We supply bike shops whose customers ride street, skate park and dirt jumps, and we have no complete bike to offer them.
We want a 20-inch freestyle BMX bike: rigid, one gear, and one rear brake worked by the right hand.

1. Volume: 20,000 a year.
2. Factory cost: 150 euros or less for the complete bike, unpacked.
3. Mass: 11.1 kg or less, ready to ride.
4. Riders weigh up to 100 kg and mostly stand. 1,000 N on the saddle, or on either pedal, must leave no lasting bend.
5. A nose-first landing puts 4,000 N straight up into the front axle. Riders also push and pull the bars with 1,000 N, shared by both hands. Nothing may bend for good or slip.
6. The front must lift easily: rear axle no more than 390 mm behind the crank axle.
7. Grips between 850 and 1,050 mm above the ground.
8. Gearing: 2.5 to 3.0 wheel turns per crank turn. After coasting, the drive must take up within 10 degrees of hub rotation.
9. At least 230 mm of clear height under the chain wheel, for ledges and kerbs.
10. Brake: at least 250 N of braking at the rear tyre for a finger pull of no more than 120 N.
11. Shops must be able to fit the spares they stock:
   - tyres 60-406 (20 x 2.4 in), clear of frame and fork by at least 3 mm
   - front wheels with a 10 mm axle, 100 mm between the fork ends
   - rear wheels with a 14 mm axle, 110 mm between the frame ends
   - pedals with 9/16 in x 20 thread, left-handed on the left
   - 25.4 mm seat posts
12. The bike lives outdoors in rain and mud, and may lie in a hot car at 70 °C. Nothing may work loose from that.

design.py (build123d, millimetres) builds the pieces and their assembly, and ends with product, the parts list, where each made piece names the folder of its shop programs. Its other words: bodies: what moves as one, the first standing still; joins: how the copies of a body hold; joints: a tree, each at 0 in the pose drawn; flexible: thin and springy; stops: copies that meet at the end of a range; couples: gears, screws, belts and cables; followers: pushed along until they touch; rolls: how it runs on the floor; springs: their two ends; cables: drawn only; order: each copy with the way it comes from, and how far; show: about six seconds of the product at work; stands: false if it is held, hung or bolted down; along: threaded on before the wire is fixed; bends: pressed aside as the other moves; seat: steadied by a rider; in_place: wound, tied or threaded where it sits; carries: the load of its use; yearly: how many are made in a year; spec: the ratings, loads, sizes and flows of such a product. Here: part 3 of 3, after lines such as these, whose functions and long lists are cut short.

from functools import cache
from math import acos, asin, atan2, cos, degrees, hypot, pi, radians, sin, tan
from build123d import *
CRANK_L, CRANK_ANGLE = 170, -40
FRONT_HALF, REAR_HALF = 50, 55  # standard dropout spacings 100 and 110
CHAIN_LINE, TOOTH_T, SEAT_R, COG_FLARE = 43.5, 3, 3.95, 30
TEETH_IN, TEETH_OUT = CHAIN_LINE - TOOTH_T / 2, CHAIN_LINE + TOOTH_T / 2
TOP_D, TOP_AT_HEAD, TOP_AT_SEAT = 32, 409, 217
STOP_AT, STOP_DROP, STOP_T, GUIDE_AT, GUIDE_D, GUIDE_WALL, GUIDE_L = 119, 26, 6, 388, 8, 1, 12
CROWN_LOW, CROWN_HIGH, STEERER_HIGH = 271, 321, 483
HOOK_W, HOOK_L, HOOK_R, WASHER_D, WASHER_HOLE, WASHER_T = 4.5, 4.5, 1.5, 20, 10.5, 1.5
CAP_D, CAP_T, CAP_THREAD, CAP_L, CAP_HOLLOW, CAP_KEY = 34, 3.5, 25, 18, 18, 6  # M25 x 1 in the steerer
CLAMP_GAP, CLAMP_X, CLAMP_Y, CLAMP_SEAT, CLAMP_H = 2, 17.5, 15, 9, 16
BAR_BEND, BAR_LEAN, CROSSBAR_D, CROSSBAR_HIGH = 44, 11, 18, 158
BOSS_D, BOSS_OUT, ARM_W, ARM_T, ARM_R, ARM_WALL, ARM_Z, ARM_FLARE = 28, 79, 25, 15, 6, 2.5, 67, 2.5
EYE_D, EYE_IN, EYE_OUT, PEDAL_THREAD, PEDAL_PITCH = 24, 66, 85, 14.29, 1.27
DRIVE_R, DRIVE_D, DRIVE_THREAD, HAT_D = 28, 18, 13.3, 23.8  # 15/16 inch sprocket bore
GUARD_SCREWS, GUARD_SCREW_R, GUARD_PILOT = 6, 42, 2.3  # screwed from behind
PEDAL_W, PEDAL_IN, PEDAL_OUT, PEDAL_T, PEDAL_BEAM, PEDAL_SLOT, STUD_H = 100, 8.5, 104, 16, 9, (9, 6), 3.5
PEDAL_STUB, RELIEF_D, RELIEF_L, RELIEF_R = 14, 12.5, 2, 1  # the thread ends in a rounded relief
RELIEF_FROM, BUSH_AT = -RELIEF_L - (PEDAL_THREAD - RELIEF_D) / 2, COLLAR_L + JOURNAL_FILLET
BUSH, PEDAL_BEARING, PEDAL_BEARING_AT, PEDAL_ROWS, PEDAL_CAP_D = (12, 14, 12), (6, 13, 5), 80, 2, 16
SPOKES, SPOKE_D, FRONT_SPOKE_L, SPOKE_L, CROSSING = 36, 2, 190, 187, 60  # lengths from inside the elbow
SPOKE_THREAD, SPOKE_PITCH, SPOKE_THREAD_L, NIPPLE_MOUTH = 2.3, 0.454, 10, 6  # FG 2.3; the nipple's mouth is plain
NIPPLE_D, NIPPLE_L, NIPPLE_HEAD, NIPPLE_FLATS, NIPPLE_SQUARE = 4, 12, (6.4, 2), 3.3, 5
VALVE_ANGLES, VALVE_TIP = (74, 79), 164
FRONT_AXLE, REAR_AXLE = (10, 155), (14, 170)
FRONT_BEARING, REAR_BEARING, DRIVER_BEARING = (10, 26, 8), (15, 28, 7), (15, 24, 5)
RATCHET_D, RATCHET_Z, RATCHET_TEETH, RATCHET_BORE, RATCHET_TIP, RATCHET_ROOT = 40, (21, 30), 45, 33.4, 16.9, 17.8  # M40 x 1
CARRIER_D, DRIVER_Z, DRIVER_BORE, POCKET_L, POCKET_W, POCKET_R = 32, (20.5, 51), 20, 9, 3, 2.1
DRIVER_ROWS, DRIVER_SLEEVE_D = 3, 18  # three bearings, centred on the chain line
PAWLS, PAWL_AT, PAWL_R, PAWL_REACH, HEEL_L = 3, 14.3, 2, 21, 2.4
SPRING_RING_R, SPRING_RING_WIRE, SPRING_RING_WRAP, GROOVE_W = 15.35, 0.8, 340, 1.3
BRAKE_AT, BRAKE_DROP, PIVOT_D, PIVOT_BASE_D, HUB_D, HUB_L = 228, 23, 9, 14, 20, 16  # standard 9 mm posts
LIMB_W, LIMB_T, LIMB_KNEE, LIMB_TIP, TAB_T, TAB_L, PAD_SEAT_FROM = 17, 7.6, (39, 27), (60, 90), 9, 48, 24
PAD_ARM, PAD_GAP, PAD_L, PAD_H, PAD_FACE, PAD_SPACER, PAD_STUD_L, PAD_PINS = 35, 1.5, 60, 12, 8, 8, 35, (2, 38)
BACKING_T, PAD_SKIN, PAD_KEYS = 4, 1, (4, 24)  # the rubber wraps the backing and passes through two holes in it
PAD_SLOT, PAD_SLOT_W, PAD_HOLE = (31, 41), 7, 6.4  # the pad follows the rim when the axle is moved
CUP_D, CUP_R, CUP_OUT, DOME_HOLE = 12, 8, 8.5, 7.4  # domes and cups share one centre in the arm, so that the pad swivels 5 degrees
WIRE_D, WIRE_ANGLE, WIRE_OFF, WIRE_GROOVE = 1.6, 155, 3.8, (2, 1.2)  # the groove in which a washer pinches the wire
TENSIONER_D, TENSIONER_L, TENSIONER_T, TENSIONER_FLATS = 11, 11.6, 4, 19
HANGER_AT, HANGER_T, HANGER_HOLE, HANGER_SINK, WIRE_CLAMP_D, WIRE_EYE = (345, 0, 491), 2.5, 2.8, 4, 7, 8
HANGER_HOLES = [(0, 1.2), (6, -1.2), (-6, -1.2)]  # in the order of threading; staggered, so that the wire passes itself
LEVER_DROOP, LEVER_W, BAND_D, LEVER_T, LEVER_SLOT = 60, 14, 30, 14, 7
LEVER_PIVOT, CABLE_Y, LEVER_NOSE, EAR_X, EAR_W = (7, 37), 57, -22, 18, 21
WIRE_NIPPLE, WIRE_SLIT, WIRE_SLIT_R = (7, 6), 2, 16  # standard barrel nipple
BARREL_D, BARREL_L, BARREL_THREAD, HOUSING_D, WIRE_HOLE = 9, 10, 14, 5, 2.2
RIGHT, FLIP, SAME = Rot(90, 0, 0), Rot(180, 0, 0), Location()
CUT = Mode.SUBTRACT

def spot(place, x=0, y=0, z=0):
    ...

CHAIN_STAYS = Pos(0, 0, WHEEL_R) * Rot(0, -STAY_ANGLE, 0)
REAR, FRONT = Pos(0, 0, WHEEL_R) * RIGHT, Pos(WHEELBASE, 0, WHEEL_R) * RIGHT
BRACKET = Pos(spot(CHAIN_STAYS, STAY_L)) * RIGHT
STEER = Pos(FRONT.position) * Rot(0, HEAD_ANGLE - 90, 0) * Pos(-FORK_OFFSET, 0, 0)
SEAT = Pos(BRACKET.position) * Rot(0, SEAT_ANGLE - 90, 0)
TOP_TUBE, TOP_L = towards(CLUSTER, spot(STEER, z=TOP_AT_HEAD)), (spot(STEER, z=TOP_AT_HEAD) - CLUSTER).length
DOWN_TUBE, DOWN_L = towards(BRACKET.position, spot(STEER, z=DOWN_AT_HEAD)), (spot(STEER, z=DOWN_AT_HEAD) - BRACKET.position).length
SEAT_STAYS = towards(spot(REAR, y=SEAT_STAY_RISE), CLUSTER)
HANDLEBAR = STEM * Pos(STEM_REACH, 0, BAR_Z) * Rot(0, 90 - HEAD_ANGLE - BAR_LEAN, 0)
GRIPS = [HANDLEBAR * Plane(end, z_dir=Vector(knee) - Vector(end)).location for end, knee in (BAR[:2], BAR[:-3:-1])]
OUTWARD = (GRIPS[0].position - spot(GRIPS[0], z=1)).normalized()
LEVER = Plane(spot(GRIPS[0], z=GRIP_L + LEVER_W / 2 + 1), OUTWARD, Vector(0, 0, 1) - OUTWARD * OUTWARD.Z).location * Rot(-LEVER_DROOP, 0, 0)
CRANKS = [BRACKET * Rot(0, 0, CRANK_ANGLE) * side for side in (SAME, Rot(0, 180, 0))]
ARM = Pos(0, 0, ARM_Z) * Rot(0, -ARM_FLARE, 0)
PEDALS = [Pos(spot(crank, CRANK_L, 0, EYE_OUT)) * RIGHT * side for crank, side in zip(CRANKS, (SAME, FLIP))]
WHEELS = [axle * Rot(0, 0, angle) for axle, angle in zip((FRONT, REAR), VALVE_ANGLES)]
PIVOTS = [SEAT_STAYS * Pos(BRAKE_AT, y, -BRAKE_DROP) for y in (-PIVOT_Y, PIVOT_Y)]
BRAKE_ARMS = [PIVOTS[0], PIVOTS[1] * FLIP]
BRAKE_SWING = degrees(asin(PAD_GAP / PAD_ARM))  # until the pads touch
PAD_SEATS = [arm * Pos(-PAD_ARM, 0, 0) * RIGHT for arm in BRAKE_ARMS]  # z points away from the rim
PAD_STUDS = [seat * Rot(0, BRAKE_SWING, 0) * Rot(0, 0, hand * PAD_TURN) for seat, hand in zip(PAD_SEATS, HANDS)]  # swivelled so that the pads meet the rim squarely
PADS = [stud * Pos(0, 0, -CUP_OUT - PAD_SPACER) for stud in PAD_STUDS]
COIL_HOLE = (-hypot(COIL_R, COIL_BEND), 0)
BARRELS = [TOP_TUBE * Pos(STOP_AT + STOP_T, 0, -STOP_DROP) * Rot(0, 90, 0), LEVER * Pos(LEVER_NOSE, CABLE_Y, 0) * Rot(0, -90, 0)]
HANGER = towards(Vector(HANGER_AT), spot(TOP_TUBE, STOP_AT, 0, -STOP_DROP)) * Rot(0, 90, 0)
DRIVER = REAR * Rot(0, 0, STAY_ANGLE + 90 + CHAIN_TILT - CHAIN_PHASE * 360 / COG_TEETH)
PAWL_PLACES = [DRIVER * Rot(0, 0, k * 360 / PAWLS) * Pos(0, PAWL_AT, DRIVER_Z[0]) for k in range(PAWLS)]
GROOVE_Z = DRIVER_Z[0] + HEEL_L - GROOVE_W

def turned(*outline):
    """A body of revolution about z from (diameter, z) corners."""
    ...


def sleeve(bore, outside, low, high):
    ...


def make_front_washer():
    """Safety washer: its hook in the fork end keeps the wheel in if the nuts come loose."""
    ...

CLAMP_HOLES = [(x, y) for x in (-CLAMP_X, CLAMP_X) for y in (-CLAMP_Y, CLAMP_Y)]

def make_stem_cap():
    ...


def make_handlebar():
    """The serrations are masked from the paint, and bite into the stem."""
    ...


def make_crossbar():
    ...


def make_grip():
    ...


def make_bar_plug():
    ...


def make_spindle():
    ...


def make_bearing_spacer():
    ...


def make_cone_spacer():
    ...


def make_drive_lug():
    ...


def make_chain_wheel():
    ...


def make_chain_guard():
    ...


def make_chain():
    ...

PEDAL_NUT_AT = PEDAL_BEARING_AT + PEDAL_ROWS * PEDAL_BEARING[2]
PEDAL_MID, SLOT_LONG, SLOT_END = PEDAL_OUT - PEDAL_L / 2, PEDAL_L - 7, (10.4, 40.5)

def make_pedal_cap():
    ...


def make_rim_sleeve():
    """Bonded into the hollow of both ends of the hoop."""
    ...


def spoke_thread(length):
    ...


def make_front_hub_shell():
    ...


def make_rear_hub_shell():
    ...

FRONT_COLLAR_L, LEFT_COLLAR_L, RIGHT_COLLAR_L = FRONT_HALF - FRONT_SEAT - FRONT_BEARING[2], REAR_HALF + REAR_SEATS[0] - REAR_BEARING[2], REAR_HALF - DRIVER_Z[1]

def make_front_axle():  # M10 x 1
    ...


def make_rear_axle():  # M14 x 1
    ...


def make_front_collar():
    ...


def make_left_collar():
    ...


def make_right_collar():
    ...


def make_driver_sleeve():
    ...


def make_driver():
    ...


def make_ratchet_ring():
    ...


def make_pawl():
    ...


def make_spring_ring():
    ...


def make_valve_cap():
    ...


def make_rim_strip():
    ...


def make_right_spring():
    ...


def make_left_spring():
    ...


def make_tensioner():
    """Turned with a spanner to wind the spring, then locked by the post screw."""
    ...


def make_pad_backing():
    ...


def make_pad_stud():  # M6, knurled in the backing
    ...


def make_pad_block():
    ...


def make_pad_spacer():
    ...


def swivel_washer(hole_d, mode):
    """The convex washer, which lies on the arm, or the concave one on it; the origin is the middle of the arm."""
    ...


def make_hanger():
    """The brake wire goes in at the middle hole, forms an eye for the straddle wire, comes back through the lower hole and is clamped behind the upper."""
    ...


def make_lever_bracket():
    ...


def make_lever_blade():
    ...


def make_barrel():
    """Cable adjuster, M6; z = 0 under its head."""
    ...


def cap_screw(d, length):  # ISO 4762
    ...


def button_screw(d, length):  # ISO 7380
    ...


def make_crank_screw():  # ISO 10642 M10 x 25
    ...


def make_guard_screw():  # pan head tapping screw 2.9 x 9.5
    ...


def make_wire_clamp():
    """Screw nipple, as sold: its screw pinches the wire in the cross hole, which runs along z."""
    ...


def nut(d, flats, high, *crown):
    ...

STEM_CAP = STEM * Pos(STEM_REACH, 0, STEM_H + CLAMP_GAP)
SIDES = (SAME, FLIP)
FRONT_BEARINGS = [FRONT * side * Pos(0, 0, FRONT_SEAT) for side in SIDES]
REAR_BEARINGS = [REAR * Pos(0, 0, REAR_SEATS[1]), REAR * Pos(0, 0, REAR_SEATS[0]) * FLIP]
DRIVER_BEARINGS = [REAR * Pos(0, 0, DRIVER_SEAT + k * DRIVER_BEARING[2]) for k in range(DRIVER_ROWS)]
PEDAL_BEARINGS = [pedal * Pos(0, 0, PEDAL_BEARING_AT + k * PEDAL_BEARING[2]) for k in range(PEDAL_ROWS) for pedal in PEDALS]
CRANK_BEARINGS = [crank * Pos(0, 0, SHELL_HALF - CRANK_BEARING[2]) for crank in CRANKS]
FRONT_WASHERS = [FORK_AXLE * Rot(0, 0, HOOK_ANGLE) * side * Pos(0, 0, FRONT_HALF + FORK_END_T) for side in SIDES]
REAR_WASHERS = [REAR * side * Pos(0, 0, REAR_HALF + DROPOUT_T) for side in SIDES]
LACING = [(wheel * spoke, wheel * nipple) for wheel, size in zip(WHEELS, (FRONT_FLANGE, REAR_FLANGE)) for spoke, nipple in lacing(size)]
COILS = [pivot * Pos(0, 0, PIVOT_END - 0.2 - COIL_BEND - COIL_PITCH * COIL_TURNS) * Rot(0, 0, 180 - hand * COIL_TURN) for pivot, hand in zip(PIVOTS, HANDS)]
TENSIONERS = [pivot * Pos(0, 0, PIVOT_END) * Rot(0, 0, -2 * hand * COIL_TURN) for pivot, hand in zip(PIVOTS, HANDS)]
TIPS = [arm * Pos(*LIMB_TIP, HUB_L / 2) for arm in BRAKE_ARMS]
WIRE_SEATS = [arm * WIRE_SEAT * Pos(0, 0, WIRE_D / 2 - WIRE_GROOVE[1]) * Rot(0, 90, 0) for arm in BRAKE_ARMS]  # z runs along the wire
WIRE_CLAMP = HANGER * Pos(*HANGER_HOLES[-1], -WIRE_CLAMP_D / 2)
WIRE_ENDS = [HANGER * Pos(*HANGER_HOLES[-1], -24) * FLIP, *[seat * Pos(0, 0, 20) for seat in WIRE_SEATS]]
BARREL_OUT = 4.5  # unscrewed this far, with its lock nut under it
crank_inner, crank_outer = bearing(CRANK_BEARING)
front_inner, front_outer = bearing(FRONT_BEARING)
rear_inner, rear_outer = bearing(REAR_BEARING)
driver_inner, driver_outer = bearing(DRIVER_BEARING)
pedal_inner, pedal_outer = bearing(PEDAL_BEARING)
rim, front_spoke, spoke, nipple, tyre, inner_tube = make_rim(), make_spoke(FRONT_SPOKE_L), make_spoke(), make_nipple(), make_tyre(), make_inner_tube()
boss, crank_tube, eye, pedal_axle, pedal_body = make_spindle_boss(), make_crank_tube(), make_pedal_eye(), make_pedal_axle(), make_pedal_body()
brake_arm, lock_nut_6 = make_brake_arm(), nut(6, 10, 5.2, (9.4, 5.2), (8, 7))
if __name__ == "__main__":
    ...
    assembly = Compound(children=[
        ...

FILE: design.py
        STEM_CAP * make_stem_cap(),  # Stem cap-1
        *[STEM_CAP * Pos(x, y, CLAMP_SEAT) * cap_screw(8, 25) for x, y in CLAMP_HOLES],  # Stem screw
        HANDLEBAR * make_handlebar(),  # Handlebar-1
        HANDLEBAR * Pos(0, 0, CROSSBAR_HIGH) * make_crossbar(),  # Crossbar-1
        *[place * make_grip() for place in GRIPS],  # Grip
        *[place * make_bar_plug() for place in GRIPS],  # Bar plug
        *[place * crank_inner for place in CRANK_BEARINGS],  # Crank bearing inner ring
        *[place * crank_outer for place in CRANK_BEARINGS],  # Crank bearing outer ring

        BRACKET * make_bearing_spacer(),  # Bearing spacer-1
        CRANKS[0] * make_spindle(),  # Spindle-1
        *[crank * make_cone_spacer() for crank in CRANKS],  # Cone spacer
        *[crank * boss for crank in CRANKS],  # Spindle boss
        *[crank * ARM * crank_tube for crank in CRANKS],  # Crank tube
        CRANKS[0] * Pos(CRANK_L, 0, 0) * eye,  # Right pedal eye-1
        CRANKS[1] * Pos(CRANK_L, 0, 0) * eye,  # Left pedal eye-1
        CRANKS[0] * Pos(DRIVE_R, 0, TEETH_OUT) * make_drive_lug(),  # Drive lug-1
        *[crank * Pos(0, 0, BOSS_OUT) * make_crank_screw() for crank in CRANKS],  # Crank screw
        CRANKS[0] * Pos(0, 0, TEETH_IN) * make_chain_wheel(),  # Chain wheel-1
        CRANKS[0] * Pos(DRIVE_R, 0, TEETH_IN) * FLIP * button_screw(10, 14),  # Drive screw-1
        CRANKS[0] * Pos(0, 0, TEETH_OUT) * make_chain_guard(),  # Chain guard-1
        *[CRANKS[0] * at * Pos(0, 0, TEETH_IN) * FLIP * make_guard_screw() for at in PolarLocations(GUARD_SCREW_R, GUARD_SCREWS)],  # Guard screw
        CHAIN_STAYS * RIGHT * Pos(0, 0, CHAIN_LINE) * make_chain(),  # Chain-1
        PEDALS[0] * pedal_axle,  # Right pedal axle-1
        PEDALS[1] * pedal_axle,  # Left pedal axle-1
        *[pedal * RIGHT * pedal_body for pedal in PEDALS],  # Pedal body
        *[pedal * Pos(0, 0, BUSH_AT) * sleeve(*BUSH[:2], 0, BUSH[2]) for pedal in PEDALS],  # Pedal bush
        *[place * pedal_inner for place in PEDAL_BEARINGS],  # Pedal bearing inner ring
        *[place * pedal_outer for place in PEDAL_BEARINGS],  # Pedal bearing outer ring
        *[pedal * Pos(0, 0, PEDAL_NUT_AT) * sleeve(6.1, 8, 0, 1) for pedal in PEDALS],  # Pedal shim
        *[pedal * Pos(0, 0, PEDAL_NUT_AT + 1) * lock_nut_6 for pedal in PEDALS],  # Pedal nut
        *[pedal * Pos(0, 0, PEDAL_OUT) * make_pedal_cap() for pedal in PEDALS],  # Pedal cap
        WHEELS[0] * make_front_hub_shell(),  # Front hub shell-1
        FRONT * make_front_axle(),  # Front axle-1
        *[place * front_inner for place in FRONT_BEARINGS],  # Front bearing inner ring
        *[place * front_outer for place in FRONT_BEARINGS],  # Front bearing outer ring
        *[place * Pos(0, 0, FRONT_BEARING[2]) * make_front_collar() for place in FRONT_BEARINGS],  # Front collar
        *[place * make_front_washer() for place in FRONT_WASHERS],  # Front washer
        *[place * Pos(0, 0, WASHER_T) * nut(10, 16, 8.4) for place in FRONT_WASHERS],  # Front nut
        WHEELS[1] * make_rear_hub_shell(),  # Rear hub shell-1
        REAR * make_rear_axle(),  # Rear axle-1
        *[place * rear_inner for place in REAR_BEARINGS],  # Rear bearing inner ring
        *[place * rear_outer for place in REAR_BEARINGS],  # Rear bearing outer ring
        DRIVER * make_ratchet_ring(),  # Ratchet ring-1
        DRIVER * make_driver(),  # Driver-1
        *[place * make_pawl() for place in PAWL_PLACES],  # Pawl

        DRIVER * Pos(0, 0, GROOVE_Z + GROOVE_W / 2) * Rot(0, 0, 40) * make_spring_ring(),  # Spring ring-1
        REAR * make_driver_sleeve(),  # Driver sleeve-1
        *[place * driver_inner for place in DRIVER_BEARINGS],  # Driver bearing inner ring
        *[place * driver_outer for place in DRIVER_BEARINGS],  # Driver bearing outer ring
        REAR * Pos(0, 0, DRIVER_Z[1]) * make_right_collar(),  # Right collar-1
        REAR_BEARINGS[1] * Pos(0, 0, REAR_BEARING[2]) * make_left_collar(),  # Left collar-1
        *[place * sleeve(15, 28, 0, 2.5) for place in REAR_WASHERS],  # Rear washer
        *[place * Pos(0, 0, 2.5) * nut(14, 21, 12.8) for place in REAR_WASHERS],  # Rear nut
        *[wheel * rim for wheel in WHEELS],  # Rim
        *[wheel * make_rim_sleeve() for wheel in WHEELS],  # Rim sleeve
        *[place * front_spoke for place, _ in LACING[:SPOKES]],  # Front spoke
        *[place * spoke for place, _ in LACING[SPOKES:]],  # Spoke
        *[place * nipple for _, place in LACING],  # Nipple
        *[wheel * make_rim_strip() for wheel in WHEELS],  # Rim strip
        *[wheel * inner_tube for wheel in WHEELS],  # Inner tube
        *[wheel * Pos(VALVE_TIP, 0, 0) * Rot(0, 90, 0) * make_valve_cap() for wheel in WHEELS],  # Valve cap

        *[wheel * tyre for wheel in WHEELS],  # Tyre
        *[place * brake_arm for place in BRAKE_ARMS],  # Brake arm
        COILS[0] * make_right_spring(),  # Right brake spring-1
        COILS[1] * make_left_spring(),  # Left brake spring-1
        *[place * make_tensioner() for place in TENSIONERS],  # Tensioner
        *[place * Pos(0, 0, -TENSIONER_L - TENSIONER_T) * FLIP * button_screw(6, 25) for place in TENSIONERS],  # Post screw
        *[place * sleeve(5.3, 10, 0, 1) for place in TIPS],  # Wire washer
        *[place * Pos(0, 0, 1) * button_screw(5, 8) for place in TIPS],  # Wire screw
        *[pad * make_pad_backing() for pad in PADS],  # Pad backing
        *[pad * Pos(0, 0, -BACKING_T) * make_pad_stud() for pad in PADS],  # Pad stud
        *[pad * Pos(0, 0, -BACKING_T) * make_pad_block() for pad in PADS],  # Pad block
        *[pad * make_pad_spacer() for pad in PADS],  # Pad spacer
        *[seat * side * swivel_washer(DOME_HOLE, Mode.INTERSECT) for side in SIDES for seat in PAD_SEATS],  # Pad dome washer
        *[stud * side * swivel_washer(PAD_HOLE, CUT) for side in SIDES for stud in PAD_STUDS],  # Pad washer
        *[stud * Pos(0, 0, CUP_OUT) * nut(6, 10, 4.8, (9.5, 4.8), (9.5, 7.3), (8.2, 9.6), (4.8, 11.4), (1, 12)) for stud in PAD_STUDS],  # Pad nut
        HANGER * make_hanger(),  # Hanger-1
        WIRE_CLAMP * make_wire_clamp(),  # Wire clamp-1
        *[end * turned((WIRE_D, -9), (3, -9), (3, 1), (0, 1), (0, 0), (WIRE_D, 0)) for end in WIRE_ENDS],  # Wire end cap
        LEVER * Rot(0, 90, 0) * make_lever_bracket(),  # Lever bracket-1
        LEVER * make_lever_blade(),  # Lever blade-1
        LEVER * Pos(LEVER_PIVOT[0], CABLE_Y, 0) * Cylinder(WIRE_NIPPLE[0] / 2, WIRE_NIPPLE[1]),  # Wire nipple-1
        LEVER * Pos(0, 0.5 - EAR_W / 2, -EAR_X) * RIGHT * cap_screw(5, 20),  # Lever clamp screw-1
        LEVER * Pos(*LEVER_PIVOT, LEVER_T / 2 - 0.5) * button_screw(5, 20),  # Lever pivot screw-1
        LEVER * Pos(*LEVER_PIVOT, 0.5 - LEVER_T / 2) * FLIP * nut(5, 8, 4.7, (7.5, 4.7), (6.4, 6.2)),  # Lever pivot nut-1
        *[place * Pos(0, 0, BARREL_OUT) * make_barrel() for place in BARRELS],  # Barrel adjuster
        *[place * nut(6, 10, 3.2) for place in BARRELS],  # Barrel nut
    ])


def copies(name, *numbers):
    """The names of a piece's copies: the first few, or those of a range."""
    return [f"{name}-{k + 1}" for k in range(*numbers)]


def way(place, x=0, y=0, z=1):
    return (spot(place, x, y, z) - place.position).normalized()


def put(names, direction, travel=60):
    return {"put": names.split(", ") if isinstance(names, str) else names, "from": direction, "travel": travel}


def rings(name, k):
    return [f"{name} inner ring-{k}", f"{name} outer ring-{k}"]


def thread(male, d, pitch, start, end):
    return {"threads": [{"male": male, "d": d, "pitch": pitch, "from": start, "to": end}]}


def hinge(name, on, place, axis=(0, 1, 0), **more):
    return {"name": name, "type": "hinge", "on": on, "moves": name, "at": place.position, "axis": axis, **more}


def in_pedal(k):
    return [f"Pedal bush-{k}", f"Pedal cap-{k}", *copies("Pedal bearing outer ring", k - 1, 2 * PEDAL_ROWS, 2)]


def spokes(k):
    return copies(("Front spoke", "Spoke")[k - 1], SPOKES)


def wheel_copies(k):
    return [f"{name}-{k}" for name in ("Rim", "Rim sleeve", "Rim strip", "Inner tube", "Valve cap", "Tyre")] + spokes(k) + copies("Nipple", (k - 1) * SPOKES, k * SPOKES)


def wheel_steps(k):
    first = (k - 1) * SPOKES
    return [{"group": f"rim {k}", "steps": [{"put": [f"Rim-{k}"]}, {"put": [f"Rim sleeve-{k}"], "along": f"Rim-{k}"}]},  # into the hollow, before the hoop is pressed shut
            *[put(name, way(place, z=-1), 200) for name, (place, _) in zip(spokes(k), LACING[first:])], put(f"@rim {k}", TO_RIGHT, 120),
            *[put(f"Nipple-{n + 1}", way(LACING[n][1]), 30) for n in range(first, first + SPOKES)], {"put": [f"Rim strip-{k}"], "in_place": "wound"},
            *[put(f"{name}-{k}", TO_RIGHT, 130) for name in ("Inner tube", "Tyre")], put(f"Valve cap-{k}", way(WHEELS[k - 1], -1, 0, 0), 15)]


TO_RIGHT, TO_LEFT, BEHIND, STEER_UP = (0, -1, 0), (0, 1, 0), (-1, 0, 0), way(STEER)
BOTH = ((1, TO_RIGHT), (2, TO_LEFT))
STEEL, CHROMOLY, ALLOY = "structural steel S355", "alloy steel 42CrMo4", "aluminium 6061-T6"  # where it is welded, the chromoly is 25CrMo4 (4130)
FRAME_WELDS = [("Seat tube-1", "Bracket shell-1"), ("Down tube-1", "Bracket shell-1"), ("Down tube-1", "Seat tube-1"), ("Top tube-1", "Seat tube-1"), ("Top tube-1", "Head tube-1"), ("Down tube-1", "Head tube-1"),
               ("Gusset-1", "Top tube-1"), ("Gusset-1", "Head tube-1"), ("Lower gusset-1", "Down tube-1"), ("Lower gusset-1", "Head tube-1"), ("Cable stop-1", "Top tube-1"), ("Cable guide-1", "Top tube-1"),
               *[pair for k, seat_stay in ((1, "Right seat stay-1"), (2, "Left seat stay-1")) for pair in (
                   (f"Chain stay-{k}", "Bracket shell-1"), (f"Chain stay-{k}", f"Dropout-{k}"), (f"Chain stay-{k}", "Chain stay bridge-1"), (seat_stay, "Seat tube-1"),
                   (seat_stay, f"Dropout-{k}"), (seat_stay, "Seat stay bridge-1"), (seat_stay, f"Brake post-{k}"), (f"Seat clamp lug-{k}", "Seat tube-1"))]]
MADE = {  # material, finish: pieces
    (STEEL, "black paint"): "Head tube, Top tube, Down tube, Seat tube, Bracket shell, Chain stay, Right seat stay, Left seat stay, Dropout, Seat stay bridge, Chain stay bridge, "
                            "Gusset, Lower gusset, Seat clamp lug, Cable stop, Cable guide, Steerer, Fork leg, Leg cap, Fork end, Chain wheel, Hanger",
    (STEEL, "blackened steel"): "Pad backing",
    ("mild steel S235", "blackened steel"): "Front washer",
    (CHROMOLY, "silver paint"): "Handlebar, Crossbar",  # hardened and tempered after welding, to yield above 700 MPa
    (STEEL, "zinc steel"): "Bearing spacer, Driver sleeve",
    (CHROMOLY, "black paint"): "Spindle boss, Crank tube, Right pedal eye, Left pedal eye, Drive lug, Brake post",
    (CHROMOLY, "blackened steel"): "Spindle, Right pedal axle, Left pedal axle, Crown race, Front collar, Right collar, Left collar",
    (CHROMOLY, "#1c1c1c zinc steel"): "Front axle, Rear axle",
    ("case-hardening steel 16MnCr5", "blackened steel"): "Driver, Ratchet ring",
    ("sintered steel", "blackened steel"): "Pawl, Tensioner",
    ("cold-heading steel C10C", "zinc steel"): "Pad stud",
    ("spring steel", "blackened steel"): "Spring ring, Right brake spring, Left brake spring",
    (ALLOY, "aluminium"): "Rim sleeve",
    (ALLOY, "#1c1c1c anodised"): "Seat post, Compression ring, Headset cover, Headset spacer, Top cap, Stem, Stem cap, Cone spacer, Front hub shell, Rear hub shell, Rim, "
                                         "Brake arm, Pad spacer, Barrel adjuster",
    ("aluminium A380", "black paint"): "Lever bracket, Lever blade",
    ("PA6-GF30", "black plastic"): "Saddle shell, Pedal body",
    ("PA6", "black plastic"): "Chain guard",
    ("TPE", "black plastic"): "Pedal cap",
    ("TPE", "#8d9092 plastic"): "Bar plug",
    ("foam", "#77797a plastic"): "Saddle pad",
    ("rubber", "#8d9092 rubber"): "Grip",
    ("rubber", "#3a3a3a rubber"): "Pad block"}
FLAKE = "#1c1c1c zinc flake"  # black, against the weather
# Crank, drive and post screws come with a locking patch on the thread; it and the rear washers' teeth are not drawn
FASTENERS = {"Seat clamp screw": "ISO4762 M6x30", "Seat clamp nut": "ISO7040 M6", "Saddle pin": "ISO2338 6x32", "Pinch screw": "ISO4762 M8x22", "Stem screw": "ISO4762 M8x25",
             "Crank screw": "ISO10642 M10x25 with thread lock patch", "Drive screw": "ISO7380 M10x14 with thread lock patch",
             "Guard screw": "TAPPING 2.9x9.5", "Pedal nut": "ISO7040 M6", "Pedal shim": "shim ring 6 x 8 x 1",
             "Front nut": "ISO4032 M10x1", "Rear washer": "serrated axle washer 15 x 28 x 2.5", "Rear nut": "ISO4032 M14x1", "Post screw": "ISO7380 M6x25 with thread lock patch",
             "Wire washer": "ISO7089 M5", "Wire screw": "ISO7380 M5x8", "Pad nut": "DIN1587 M6", "Lever clamp screw": "ISO4762 M5x20",
             "Lever pivot screw": "ISO7380 M5x20", "Lever pivot nut": "ISO7040 M5", "Barrel nut": "ISO4035 M6"}
# All are bought with rubber seals on both sides, which are not drawn
BEARINGS = {"Headset": "angular contact headset ball bearing 30.2 x 41 x 7, 45 x 45 degrees", "Crank bearing": "sealed ball bearing R12, 19.05 x 41.275 x 11.11", "Front bearing": "BEARING 6000",
            "Rear bearing": "BEARING 6902", "Driver bearing": "BEARING 6802", "Pedal bearing": "BEARING 686"}
MORE = {**{name: thread(False, d, 1, (0, 0, 0), (0, 0, length))
           for name, d, length in (("Front collar", FRONT_AXLE[0], FRONT_COLLAR_L), ("Left collar", REAR_AXLE[0], LEFT_COLLAR_L), ("Right collar", REAR_AXLE[0], RIGHT_COLLAR_L))},
        **{name: {"threads": [{"male": True, "d": d, "pitch": 1, "from": (0, 0, side * length / 2), "to": (0, 0, side * (half - collar_l))} for side, collar_l in zip((1, -1), collars)]}
           for name, (d, length), half, collars in (("Front axle", FRONT_AXLE, FRONT_HALF, [FRONT_COLLAR_L] * 2), ("Rear axle", REAR_AXLE, REAR_HALF, (RIGHT_COLLAR_L, LEFT_COLLAR_L)))},
        "Steerer": thread(False, CAP_THREAD, 1, (0, 0, STEERER_HIGH - CAP_L), (0, 0, STEERER_HIGH)),
        "Top cap": thread(True, CAP_THREAD, 1, (0, 0, -CAP_L), (0, 0, -3)),
        "Ratchet ring": thread(True, RATCHET_D, 1, (0, 0, RATCHET_Z[0]), (0, 0, RATCHET_Z[1])),
        "Rear hub shell": thread(False, RATCHET_D, 1, (0, 0, RATCHET_Z[0] + 2), (0, 0, RATCHET_Z[1])),
        **{f"{side} pedal eye": thread(False, PEDAL_THREAD, PEDAL_PITCH, (0, 0, EYE_IN), (0, 0, EYE_OUT)) for side in ("Right", "Left")},  # left-handed on the left
        **{f"{side} pedal axle": thread(True, PEDAL_THREAD, PEDAL_PITCH, (0, 0, -PEDAL_STUB), (0, 0, RELIEF_FROM)) for side in ("Right", "Left")},  # left-handed on the left
        "Barrel adjuster": thread(True, 6, 1, (0, 0, -BARREL_THREAD), (0, 0, -1.5)),
        "Cable stop": thread(False, 6, 1, (0, 0, -STOP_T), (0, 0, 0)),
        "Lever bracket": thread(False, 6, 1, (0, CABLE_Y, LEVER_NOSE), (0, CABLE_Y, LEVER_NOSE + 12)),
        "Spring ring": {"flexible": True}}
HOUSING = [["steering", spot(BARRELS[1], z=BARREL_OUT + 3), way(BARRELS[1])], ["steering", (795, -125, 903), (0.2, 1, 0)], ["steering", (775, -15, 845), (-0.3, 0.4, -0.85)],
           ["frame", (744, 36, 720), (0, 0.1, -1)], ["frame", (792, 40, 585), (0.2, 0, -1)], ["frame", (768, 34, 546), (-1, 0, 0)], ["frame", (703, 22, 581), (-0.8, -0.3, 0.5)],
           *[["frame", spot(TOP_TUBE, GUIDE_AT + x, 0, -(TOP_D + GUIDE_D) / 2), way(TOP_TUBE, -1, 0, 0)] for x in (GUIDE_L, 0)],
           ["frame", spot(BARRELS[0], z=BARREL_OUT + 3), way(BARRELS[0], z=-1)]]
WIRE_PULL = 4.6  # until the pads touch
LEVER_SWING = degrees(WIRE_PULL / (CABLE_Y - LEVER_PIVOT[1]))
ARMS = ("right brake arm", "left brake arm")
(IN_X, IN_Y), (BACK_X, BACK_Y), (END_X, END_Y) = HANGER_HOLES
EYE_X = (IN_X + BACK_X) / 2
WIRE = [["lever", spot(LEVER, LEVER_PIVOT[0], CABLE_Y), way(BARRELS[1])], *HOUSING, ["frame", spot(BARRELS[0], z=BARREL_OUT - BARREL_THREAD), way(HANGER, z=-1)],
        *[["frame", spot(HANGER, *at), way(HANGER, *run)] for at, run in (
            ((IN_X, IN_Y, HANGER_T), (0, 0, -1)), ((IN_X, IN_Y, -WIRE_EYE / 2), (0, 0, -1)), ((EYE_X, 0, -WIRE_EYE), (1, 0, 0)), ((BACK_X, BACK_Y, -WIRE_EYE / 2), (0, 0, 1)),
            ((BACK_X, BACK_Y, HANGER_T), (0, 0, 1)), ((IN_X, BACK_Y, HANGER_T + 2 * WIRE_D), (-1, 0, 0)), ((END_X, END_Y, HANGER_T), (0, 0, -1)))],
        *[["frame", place.position, way(HANGER, z=-1)] for place in (WIRE_CLAMP, WIRE_ENDS[0])]]


def straddle(body, side, seat, end):
    """From the eye of the brake wire, straight past the seat tube to an arm's groove."""
    eye = spot(HANGER, EYE_X, side * 2 * WIRE_D, -WIRE_EYE)
    run = (spot(seat, z=-LIMB_W) - eye).normalized()
    return [["frame", eye, run], [body, spot(seat, z=-LIMB_W), run], [body, seat.position, way(seat)], [body, end.position, way(seat)]]


LEFT_LEG, RIGHT_LEG = (straddle(*leg) for leg in zip(ARMS, (1, -1), WIRE_SEATS, WIRE_ENDS[1:]))
STRADDLE = [*[[body, at, -run] for body, at, run in LEFT_LEG[::-1]], ["frame", spot(HANGER, EYE_X, 0, WIRE_D - WIRE_EYE), way(HANGER, 0, -1, 0)], *RIGHT_LEG]

product = {
    "name": "20-inch freestyle BMX bicycle",
    "yearly": 20000,
    "pieces": {
        **{name: {"folder": name.lower().replace(" ", "_"), "material": material, "finish": finish, **MORE.get(name, {})}
           for (material, finish), names in MADE.items() for name in names.split(", ")},
        **{name: {"bought": size, "material": "steel", "finish": FLAKE} for name, size in FASTENERS.items()},
        **{f"{name} {ring} ring": {"bought": size, "material": "bearing steel"} for name, size in BEARINGS.items() for ring in ("inner", "outer")},
        "Pedal bush": {"bought": "wrapped composite bush 12 x 14 x 12", "material": "mild steel strip with sintered bronze and PTFE lining", "finish": "tin-plated steel", "grams": 3.7},
        "Chain": {"bought": "bicycle roller chain 1/2 x 1/8, 72 links", "material": "steel", "finish": "#5c4d40 steel", "grams": 300},
        "Tyre": {"bought": "bicycle tyre 20 x 2.4 (60-406), 4 bar", "material": "rubber", "finish": "black rubber", "grams": 700},
        "Inner tube": {"bought": "inner tube 20 x 2.4 with car valve", "material": "butyl rubber", "finish": "black rubber", "grams": 150, "flexible": True,
                       **thread(True, 7.7, 0.794, (VALVE_TIP + 2, 0, 0), (VALVE_TIP + 14, 0, 0))},
        "Rim strip": {"bought": "high-pressure rim tape 406 x 24, woven nylon", "material": "PA6", "finish": "black plastic", "grams": 16, "flexible": True},
        **{name: {"bought": f"bicycle spoke 2.0 x {length}, J-bend, thread FG 2.3", "material": "stainless steel 304", "finish": "blackened steel", "grams": 4.8, "flexible": True,
                  **thread(True, SPOKE_THREAD, SPOKE_PITCH, *spoke_thread(length))} for name, length in (("Front spoke", FRONT_SPOKE_L), ("Spoke", SPOKE_L))},
        "Nipple": {"bought": "spoke nipple FG 2.3 x 14", "material": "brass", "finish": "black paint", "grams": 1.1,
                   **thread(False, SPOKE_THREAD, SPOKE_PITCH, (0, 0, NIPPLE_MOUTH - NIPPLE_L), (0, 0, NIPPLE_HEAD[1]))},
        **{name: {"bought": f"{form} washer for M6 brake pads, {CUP_D} across", "material": "steel", "finish": FLAKE, "grams": 1.2}
           for name, form in (("Pad dome washer", "convex"), ("Pad washer", "concave"))},
        "Valve cap": {"bought": "valve cap 8V1", "material": "PP", "finish": "black plastic", "grams": 0.4, **thread(False, 7.7, 0.794, (0, 0, 2), (0, 0, 12))},
        "Wire nipple": {"bought": "barrel nipple 7 x 6, cast on the 1.6 mm brake wire as sold", "material": "zinc", "finish": "zinc", "grams": 1.5},
        "Wire clamp": {"bought": "screw nipple 7 x 9.5 for 1.6 mm brake wire, with its M5 screw", "material": "steel", "finish": FLAKE, "grams": 3.5},
        "Wire end cap": {"bought": "crimp cap for 1.6 mm brake wire", "material": "aluminium", "finish": "#1c1c1c anodised", "grams": 0.1}},

    "bodies": {
        "frame": [],  # also holds the chain, which runs, and the hanger with its clamp and end cap, which ride 4.6 forward on the wires
        "steering": [*[f"{name}-1" for name in ("Steerer", "Crown race", "Compression ring", "Headset cover", "Headset spacer", "Stem", "Top cap", "Stem cap", "Handlebar", "Crossbar",
                                                "Front axle", "Lever bracket", "Lever clamp screw", "Lever pivot screw", "Lever pivot nut")],
                     *[c for name in ("Fork leg", "Leg cap", "Fork end", "Headset inner ring", "Pinch screw", "Grip", "Bar plug", "Front bearing inner ring", "Front collar", "Front washer", "Front nut")
                       for c in copies(name, 2)], *copies("Stem screw", 4), "Barrel adjuster-2", "Barrel nut-2"],
        "front wheel": ["Front hub shell-1", *copies("Front bearing outer ring", 2), *wheel_copies(1)],
        "driver": ["Driver-1", "Spring ring-1", *copies("Driver bearing outer ring", DRIVER_ROWS)],
        "rear wheel": ["Rear hub shell-1", "Ratchet ring-1", *copies("Rear bearing outer ring", 2), *wheel_copies(2)],
        **{f"pawl {k + 1}": [f"Pawl-{k + 1}"] for k in range(PAWLS)},
        "crank": [*[f"{name}-1" for name in ("Spindle", "Bearing spacer", "Right pedal eye", "Left pedal eye", "Drive lug", "Chain wheel", "Drive screw", "Chain guard", "Right pedal axle", "Left pedal axle")],
                  *[c for name in ("Crank bearing inner ring", "Cone spacer", "Spindle boss", "Crank tube", "Crank screw", "Pedal shim", "Pedal nut") for c in copies(name, 2)],
                  *copies("Pedal bearing inner ring", 2 * PEDAL_ROWS), *copies("Guard screw", GUARD_SCREWS)],
        **{body: [f"Pedal body-{k}", *in_pedal(k)] for k, body in ((1, "right pedal"), (2, "left pedal"))},
        **{body: [f"{name}-{k + 1}" for name in ("Brake arm", "Wire washer", "Wire screw", "Pad backing", "Pad stud", "Pad block", "Pad spacer", "Pad nut")] + [f"Wire end cap-{k + 2}"]
           + copies("Pad dome washer", k, 4, 2) + copies("Pad washer", k, 4, 2) for k, body in enumerate(ARMS)},
        "lever": ["Lever blade-1", "Wire nipple-1"]},
    "joins": [
        *[[a, b, "weld"] for a, b in FRAME_WELDS],  # TIG, as are all welds here
        ["Crossbar-1", "Handlebar-1", "weld"], ["Drive lug-1", "Crank tube-1", "weld"],
        ["Seat post-1", "Saddle shell-1", "press"], ["Saddle pin-1", "Seat post-1", "press"], ["Saddle pad-1", "Saddle shell-1", "glue"],
        ["Seat post-1", "Seat tube-1", "clamp"],
        ["Crown race-1", "Steerer-1", "press"], ["Stem-1", "Steerer-1", "clamp"], ["Stem cap-1", "Handlebar-1", "clamp"], ["Lever bracket-1", "Handlebar-1", "clamp"],
        *[join for k, side in ((1, "Right"), (2, "Left")) for join in (
            [f"Fork leg-{k}", "Steerer-1", "weld"], [f"Leg cap-{k}", f"Fork leg-{k}", "weld"], [f"Fork end-{k}", f"Fork leg-{k}", "weld"],
            [f"Crank tube-{k}", f"Spindle boss-{k}", "weld"], [f"Crank tube-{k}", f"{side} pedal eye-1", "weld"],
            [f"Grip-{k}", "Handlebar-1", "press"], [f"Bar plug-{k}", "Handlebar-1", "press"], [f"Rim sleeve-{k}", f"Rim-{k}", "glue"],
            [f"Crank bearing outer ring-{k}", "Bracket shell-1", "press"], [f"Front bearing outer ring-{k}", "Front hub shell-1", "press"],
            [f"Rear bearing outer ring-{k}", "Rear hub shell-1", "press"], *[[name, f"Pedal body-{k}", "press"] for name in in_pedal(k)],
            [f"Pad stud-{k}", f"Pad backing-{k}", "press"], [f"Pad block-{k}", f"Pad backing-{k}", "overmould"], [f"Pad block-{k}", f"Pad stud-{k}", "overmould"],
            [f"Tyre-{k}", f"Rim-{k}", "press"])],  # the air presses the beads onto their seats and flanges
        *[[ring, "Driver-1", "press"] for ring in copies("Driver bearing outer ring", DRIVER_ROWS)]],

    "joints": [
        hinge("steering", "frame", STEER, STEER_UP, holds_by="hand"),  # there is no stop, but the brake cable ends the turn as it winds round the head tube
        hinge("front wheel", "steering", FRONT),
        hinge("crank", "frame", BRACKET),
        hinge("right pedal", "crank", PEDALS[0]),
        hinge("left pedal", "crank", PEDALS[1]),
        hinge("driver", "frame", REAR),
        hinge("rear wheel", "driver", REAR),  # the freewheel: the wheel runs on the axle, and the pawls let it turn only ahead of the driver
        *[hinge(f"pawl {k + 1}", "driver", place, range=[0, 12]) for k, place in enumerate(PAWL_PLACES)],
        # the blade swings on to the grip, 44 degrees, as the wire stretches and the pads wear
        hinge("lever", "steering", LEVER * Pos(*LEVER_PIVOT), way(LEVER, z=-1), range=[0, LEVER_SWING], holds_by="hand"),
        *[hinge(body, "frame", arm, way(arm, z=-1), range=[0, BRAKE_SWING]) for body, arm in zip(ARMS, BRAKE_ARMS)]],
    "stops": [{"joint": "lever", "at": 0, "between": ["Lever blade-1", "Lever bracket-1"]},
              *[{"joint": body, "at": BRAKE_SWING, "between": [f"Pad block-{k + 1}", "Rim-2"]} for k, body in enumerate(ARMS)]],
    "couples": [{"follows": "driver", "drive": "crank", "between": ["Driver-1", "Chain wheel-1"], "belt": "Chain-1"},
                *[{"follows": body, "drive": "lever", "ratio": BRAKE_SWING / LEVER_SWING, "cable": True} for body in ARMS]],
    "followers": [{"joint": f"pawl {k + 1}", "between": [f"Pawl-{k + 1}", "Ratchet ring-1"], "toward": -1} for k in range(PAWLS)],
    "bends": [["Spring ring-1", pawl] for pawl in copies("Pawl", PAWLS)],
    "springs": [{"copy": f"{side} brake spring-1", "from": ["frame", spot(tensioner, *COIL_HOLE, -TENSIONER_L - 2.5)], "to": [body, spot(pivot, *COIL_HOLE, 2 - HUB_L / 2)]}
                for side, body, tensioner, pivot in zip(("Right", "Left"), ARMS, TENSIONERS, PIVOTS)]
    + [{"copy": "Spring ring-1", "from": ["driver", spot(place, 4, 0.5, HEEL_L / 2)], "to": [f"pawl {k + 1}", spot(place, -1.9, 0.9, HEEL_L / 2)]} for k, place in enumerate(PAWL_PLACES)],
    "cables": [
        {"d": HOUSING_D, "finish": "black rubber", "through": HOUSING},
        *[{"d": WIRE_D, "finish": "stainless steel", "through": wire} for wire in (WIRE, STRADDLE)]],
    "rolls": {"along": [1, 0, 0], "wheels": [["front wheel", "Tyre-1"], ["driver", "Tyre-2"]], "driven_by": "driver"},
    "order": [
        {"put": ["Bracket shell-1"]},
        put("Seat tube-1", way(SEAT)), put(copies("Seat clamp lug", 2), way(SEAT, -1, 0, 0), 20), put("Down tube-1", way(DOWN_TUBE, 1, 0, 0)), put("Top tube-1", way(TOP_TUBE, 1, 0, 0)), put("Head tube-1", way(STEER, 1, 0, 0)),
        put("Gusset-1", STEER_UP), put("Lower gusset-1", -STEER_UP), put("Cable stop-1, Cable guide-1", way(TOP_TUBE, z=-1), 20),
        put(copies("Chain stay", 2), way(CHAIN_STAYS, -1, 0, 0), 30), put("Right seat stay-1", TO_RIGHT), put("Left seat stay-1", TO_LEFT), put(copies("Dropout", 2), BEHIND, 70),
        put("Chain stay bridge-1", way(CHAIN_STAYS, -1, 0, 0), 70), put("Seat stay bridge-1", way(SEAT_STAYS, -1, 0, 0), 70), put(copies("Brake post", 2), way(SEAT_STAYS, z=-1), 20),
        # fork, headset and stem
        {"group": "fork", "steps": [{"put": ["Steerer-1"]}, *[put(f"Fork leg-{k}", side) for k, side in BOTH], put(copies("Leg cap", 2), -STEER_UP, 10),
                                    put(copies("Fork end", 2), way(STEER, 1, 0, 0), 20), put("Crown race-1", STEER_UP, 180)]},
        put(rings("Headset", 1), -STEER_UP, 20), put(rings("Headset", 2), STEER_UP, 20), put("@fork", -STEER_UP, 180),
        *[put(f"{name}-1", STEER_UP) for name in ("Compression ring", "Headset cover", "Headset spacer", "Stem", "Top cap")], *[put(f"Pinch screw-{k}", side, 40) for k, side in BOTH],
        # rear wheel and brake
        {"group": "rear wheel", "steps": [
            {"put": ["Rear hub shell-1"]}, put(rings("Rear bearing", 1), TO_RIGHT, 30), put("Rear axle-1", TO_LEFT, 130), put(rings("Rear bearing", 2), TO_LEFT, 70),
            put("Ratchet ring-1", TO_RIGHT, 70), *wheel_steps(2), put("Driver sleeve-1", TO_RIGHT, 70),
            {"group": "driver", "steps": [{"put": ["Driver-1"]}, *[put(rings("Driver bearing", k), TO_RIGHT, 20) for k in range(1, DRIVER_ROWS + 1)], put(copies("Pawl", PAWLS), TO_LEFT, 15), {"put": ["Spring ring-1"], "in_place": "opened"}]},
            put("@driver", TO_RIGHT, 70), put("Right collar-1", TO_RIGHT), put("Left collar-1", TO_LEFT)]},
        put("@rear wheel", BEHIND, 560), *[put(f"Rear {name}-{k}", side, 30) for name in ("washer", "nut") for k, side in BOTH],
        *[step for k, side, name, out in ((1, TO_RIGHT, "Right", way(PADS[0])), (2, TO_LEFT, "Left", way(PADS[1]))) for step in (
            {"group": f"arm {k}", "steps": [
                {"group": f"pad {k}", "steps": [{"put": [f"Pad backing-{k}"]}, put(f"Pad stud-{k}", -out, 40), put(f"Pad block-{k}", -out, 20),
                                                *[put(piece, out, 40) for piece in (f"Pad spacer-{k}", f"Pad washer-{k + 2}", f"Pad dome washer-{k + 2}")]]},
                {"put": [f"Brake arm-{k}"]}, put(f"@pad {k}", -out, 25),
                *[put(f"Pad {piece}-{k}", out, 30) for piece in ("dome washer", "washer", "nut")], *[put(f"Wire {piece}-{k}", way(TIPS[k - 1]), 15) for piece in ("washer", "screw")]]},
            {"put": [f"@arm {k}"], "path": [way(SEAT_STAYS, z=-1) * 26, Vector(side) * 170]}, *[put(piece, way(SEAT_STAYS, z=-1), 30) for piece in (f"{name} brake spring-1", f"Tensioner-{k}", f"Post screw-{k}")])],
        # bottom bracket, cranks and chain
        put(rings("Crank bearing", 2), TO_LEFT), put("Bearing spacer-1", TO_RIGHT, 80), put(rings("Crank bearing", 1), TO_RIGHT), put("Spindle-1", TO_RIGHT, 160),
        *[put(f"Cone spacer-{k}", side) for k, side in BOTH],
        {"group": "right crank", "steps": [
            {"put": ["Crank tube-1"]}, put("Spindle boss-1", way(CRANKS[0], -1, 0, 0), 30), put("Right pedal eye-1", way(CRANKS[0], 1, 0, 0), 30), put("Drive lug-1", TO_LEFT, 20),
            {"group": "sprocket", "steps": [{"put": ["Chain wheel-1"]}, put("Chain guard-1", TO_RIGHT, 20), put(copies("Guard screw", GUARD_SCREWS), TO_LEFT, 20)]},
            put("@sprocket", TO_LEFT, 20), put("Drive screw-1", TO_LEFT, 20)]},
        {"group": "left crank", "steps": [{"put": ["Crank tube-2"]}, put("Spindle boss-2", way(CRANKS[1], -1, 0, 0), 30), put("Left pedal eye-1", way(CRANKS[1], 1, 0, 0), 30)]},
        put("@right crank", TO_RIGHT), put("@left crank", TO_LEFT), *[put(f"Crank screw-{k}", side, 40) for k, side in BOTH],
        {"put": ["Chain-1"], "in_place": "opened"},
        # front wheel
        {"group": "front wheel", "steps": [
            {"put": ["Front hub shell-1"]}, put(rings("Front bearing", 1), TO_RIGHT, 20), put("Front axle-1", TO_LEFT, 130), put(rings("Front bearing", 2), TO_LEFT),
            *wheel_steps(1), *[put(f"Front collar-{k}", side) for k, side in BOTH]]},
        put("@front wheel", -STEER_UP, 300), *[put(f"Front {name}-{k}", side, 30) for name in ("washer", "nut") for k, side in BOTH],
        # handlebar and lever
        {"group": "handlebar", "steps": [
            {"put": ["Handlebar-1"]}, put("Crossbar-1", way(HANDLEBAR), 120),
            {"group": "lever", "steps": [{"group": "blade", "steps": [{"put": ["Lever blade-1"]}, put("Wire nipple-1", way(LEVER), 10)]},
                                         {"put": ["Lever bracket-1"]}, put("@blade", OUTWARD, 30), put("Lever pivot screw-1", way(LEVER), 30), put("Lever pivot nut-1", -way(LEVER), 15),
                                         put("Barrel nut-2", -OUTWARD, 10), put("Barrel adjuster-2", -OUTWARD, 20)]},
            put("@lever", OUTWARD, 170), put("Lever clamp screw-1", way(LEVER, 0, -1, 0), 30),
            *[put(f"{name}-{k + 1}", -way(grip), 130) for name in ("Grip", "Bar plug") for k, grip in enumerate(GRIPS)]]},
        put("@handlebar", STEER_UP), put("Stem cap-1", STEER_UP, 30), put(copies("Stem screw", 4), STEER_UP, 30),
        put("Barrel nut-1", way(BARRELS[0]), 10), put("Barrel adjuster-1", way(BARRELS[0]), 20), put("Hanger-1", TO_RIGHT, 40), put("Wire clamp-1", way(HANGER, z=-1), 20),
        *[put(f"Wire end cap-{k + 1}", way(end), 10) for k, end in enumerate(WIRE_ENDS)],
        # saddle and pedals
        {"group": "saddle", "steps": [{"put": ["Saddle shell-1"]}, put("Seat post-1", -way(SEAT)), put("Saddle pin-1", TO_RIGHT, 90), put("Saddle pad-1", way(SEAT), 80)]},
        put("@saddle", way(SEAT), 100), put("Seat clamp screw-1", TO_RIGHT, 40), put("Seat clamp nut-1", TO_LEFT, 20),
        *[step for k, side, name in ((1, TO_RIGHT, "Right"), (2, TO_LEFT, "Left")) for step in (
            {"group": f"pedal {k}", "steps": [{"put": [f"Pedal body-{k}"]}, put(f"Pedal bush-{k}", -Vector(side), 20), *[put(rings("Pedal bearing", k + 2 * row), side, 30) for row in range(PEDAL_ROWS)],
                                              put(f"{name} pedal axle-1", -Vector(side), 100), *[put(f"Pedal {piece}-{k}", side, 30) for piece in ("shim", "nut", "cap")]]},
            put(f"@pedal {k}", side, 30))]],
    "show": [{"move": {"crank": 360, "right pedal": -360, "left pedal": -360}, "seconds": 3, "steady": True}, {"move": {"lever": LEVER_SWING}, "seconds": 0.6}, {"move": {"lever": 0}, "seconds": 0.4},
             {"move": {"steering": 45}, "seconds": 0.7}, {"move": {"steering": -45}, "seconds": 1}, {"move": {"steering": 0}, "seconds": 0.6}],
    "stands": False,  # the rider holds it up
    "seat": "Saddle pad-1",
    "carries": [{"on": ["Saddle pad-1"], "newtons": 1000}],
    "spec": {"grams": 11100,
             "work": [{"drive": "lever", "by": "hand", "out": ARMS[0], "travel": BRAKE_SWING, "newtons": 360 * PAD_ARM}],  # 360 N on each pad brakes the tyre with 280 N
             "loads": [{"on": "Pedal body-1", "newtons": 1000, "way": [0, 0, -1], "at": spot(PEDALS[0], 0, 0, PEDAL_MID)}, {"joint": "lever", "newtons": 180}]}}
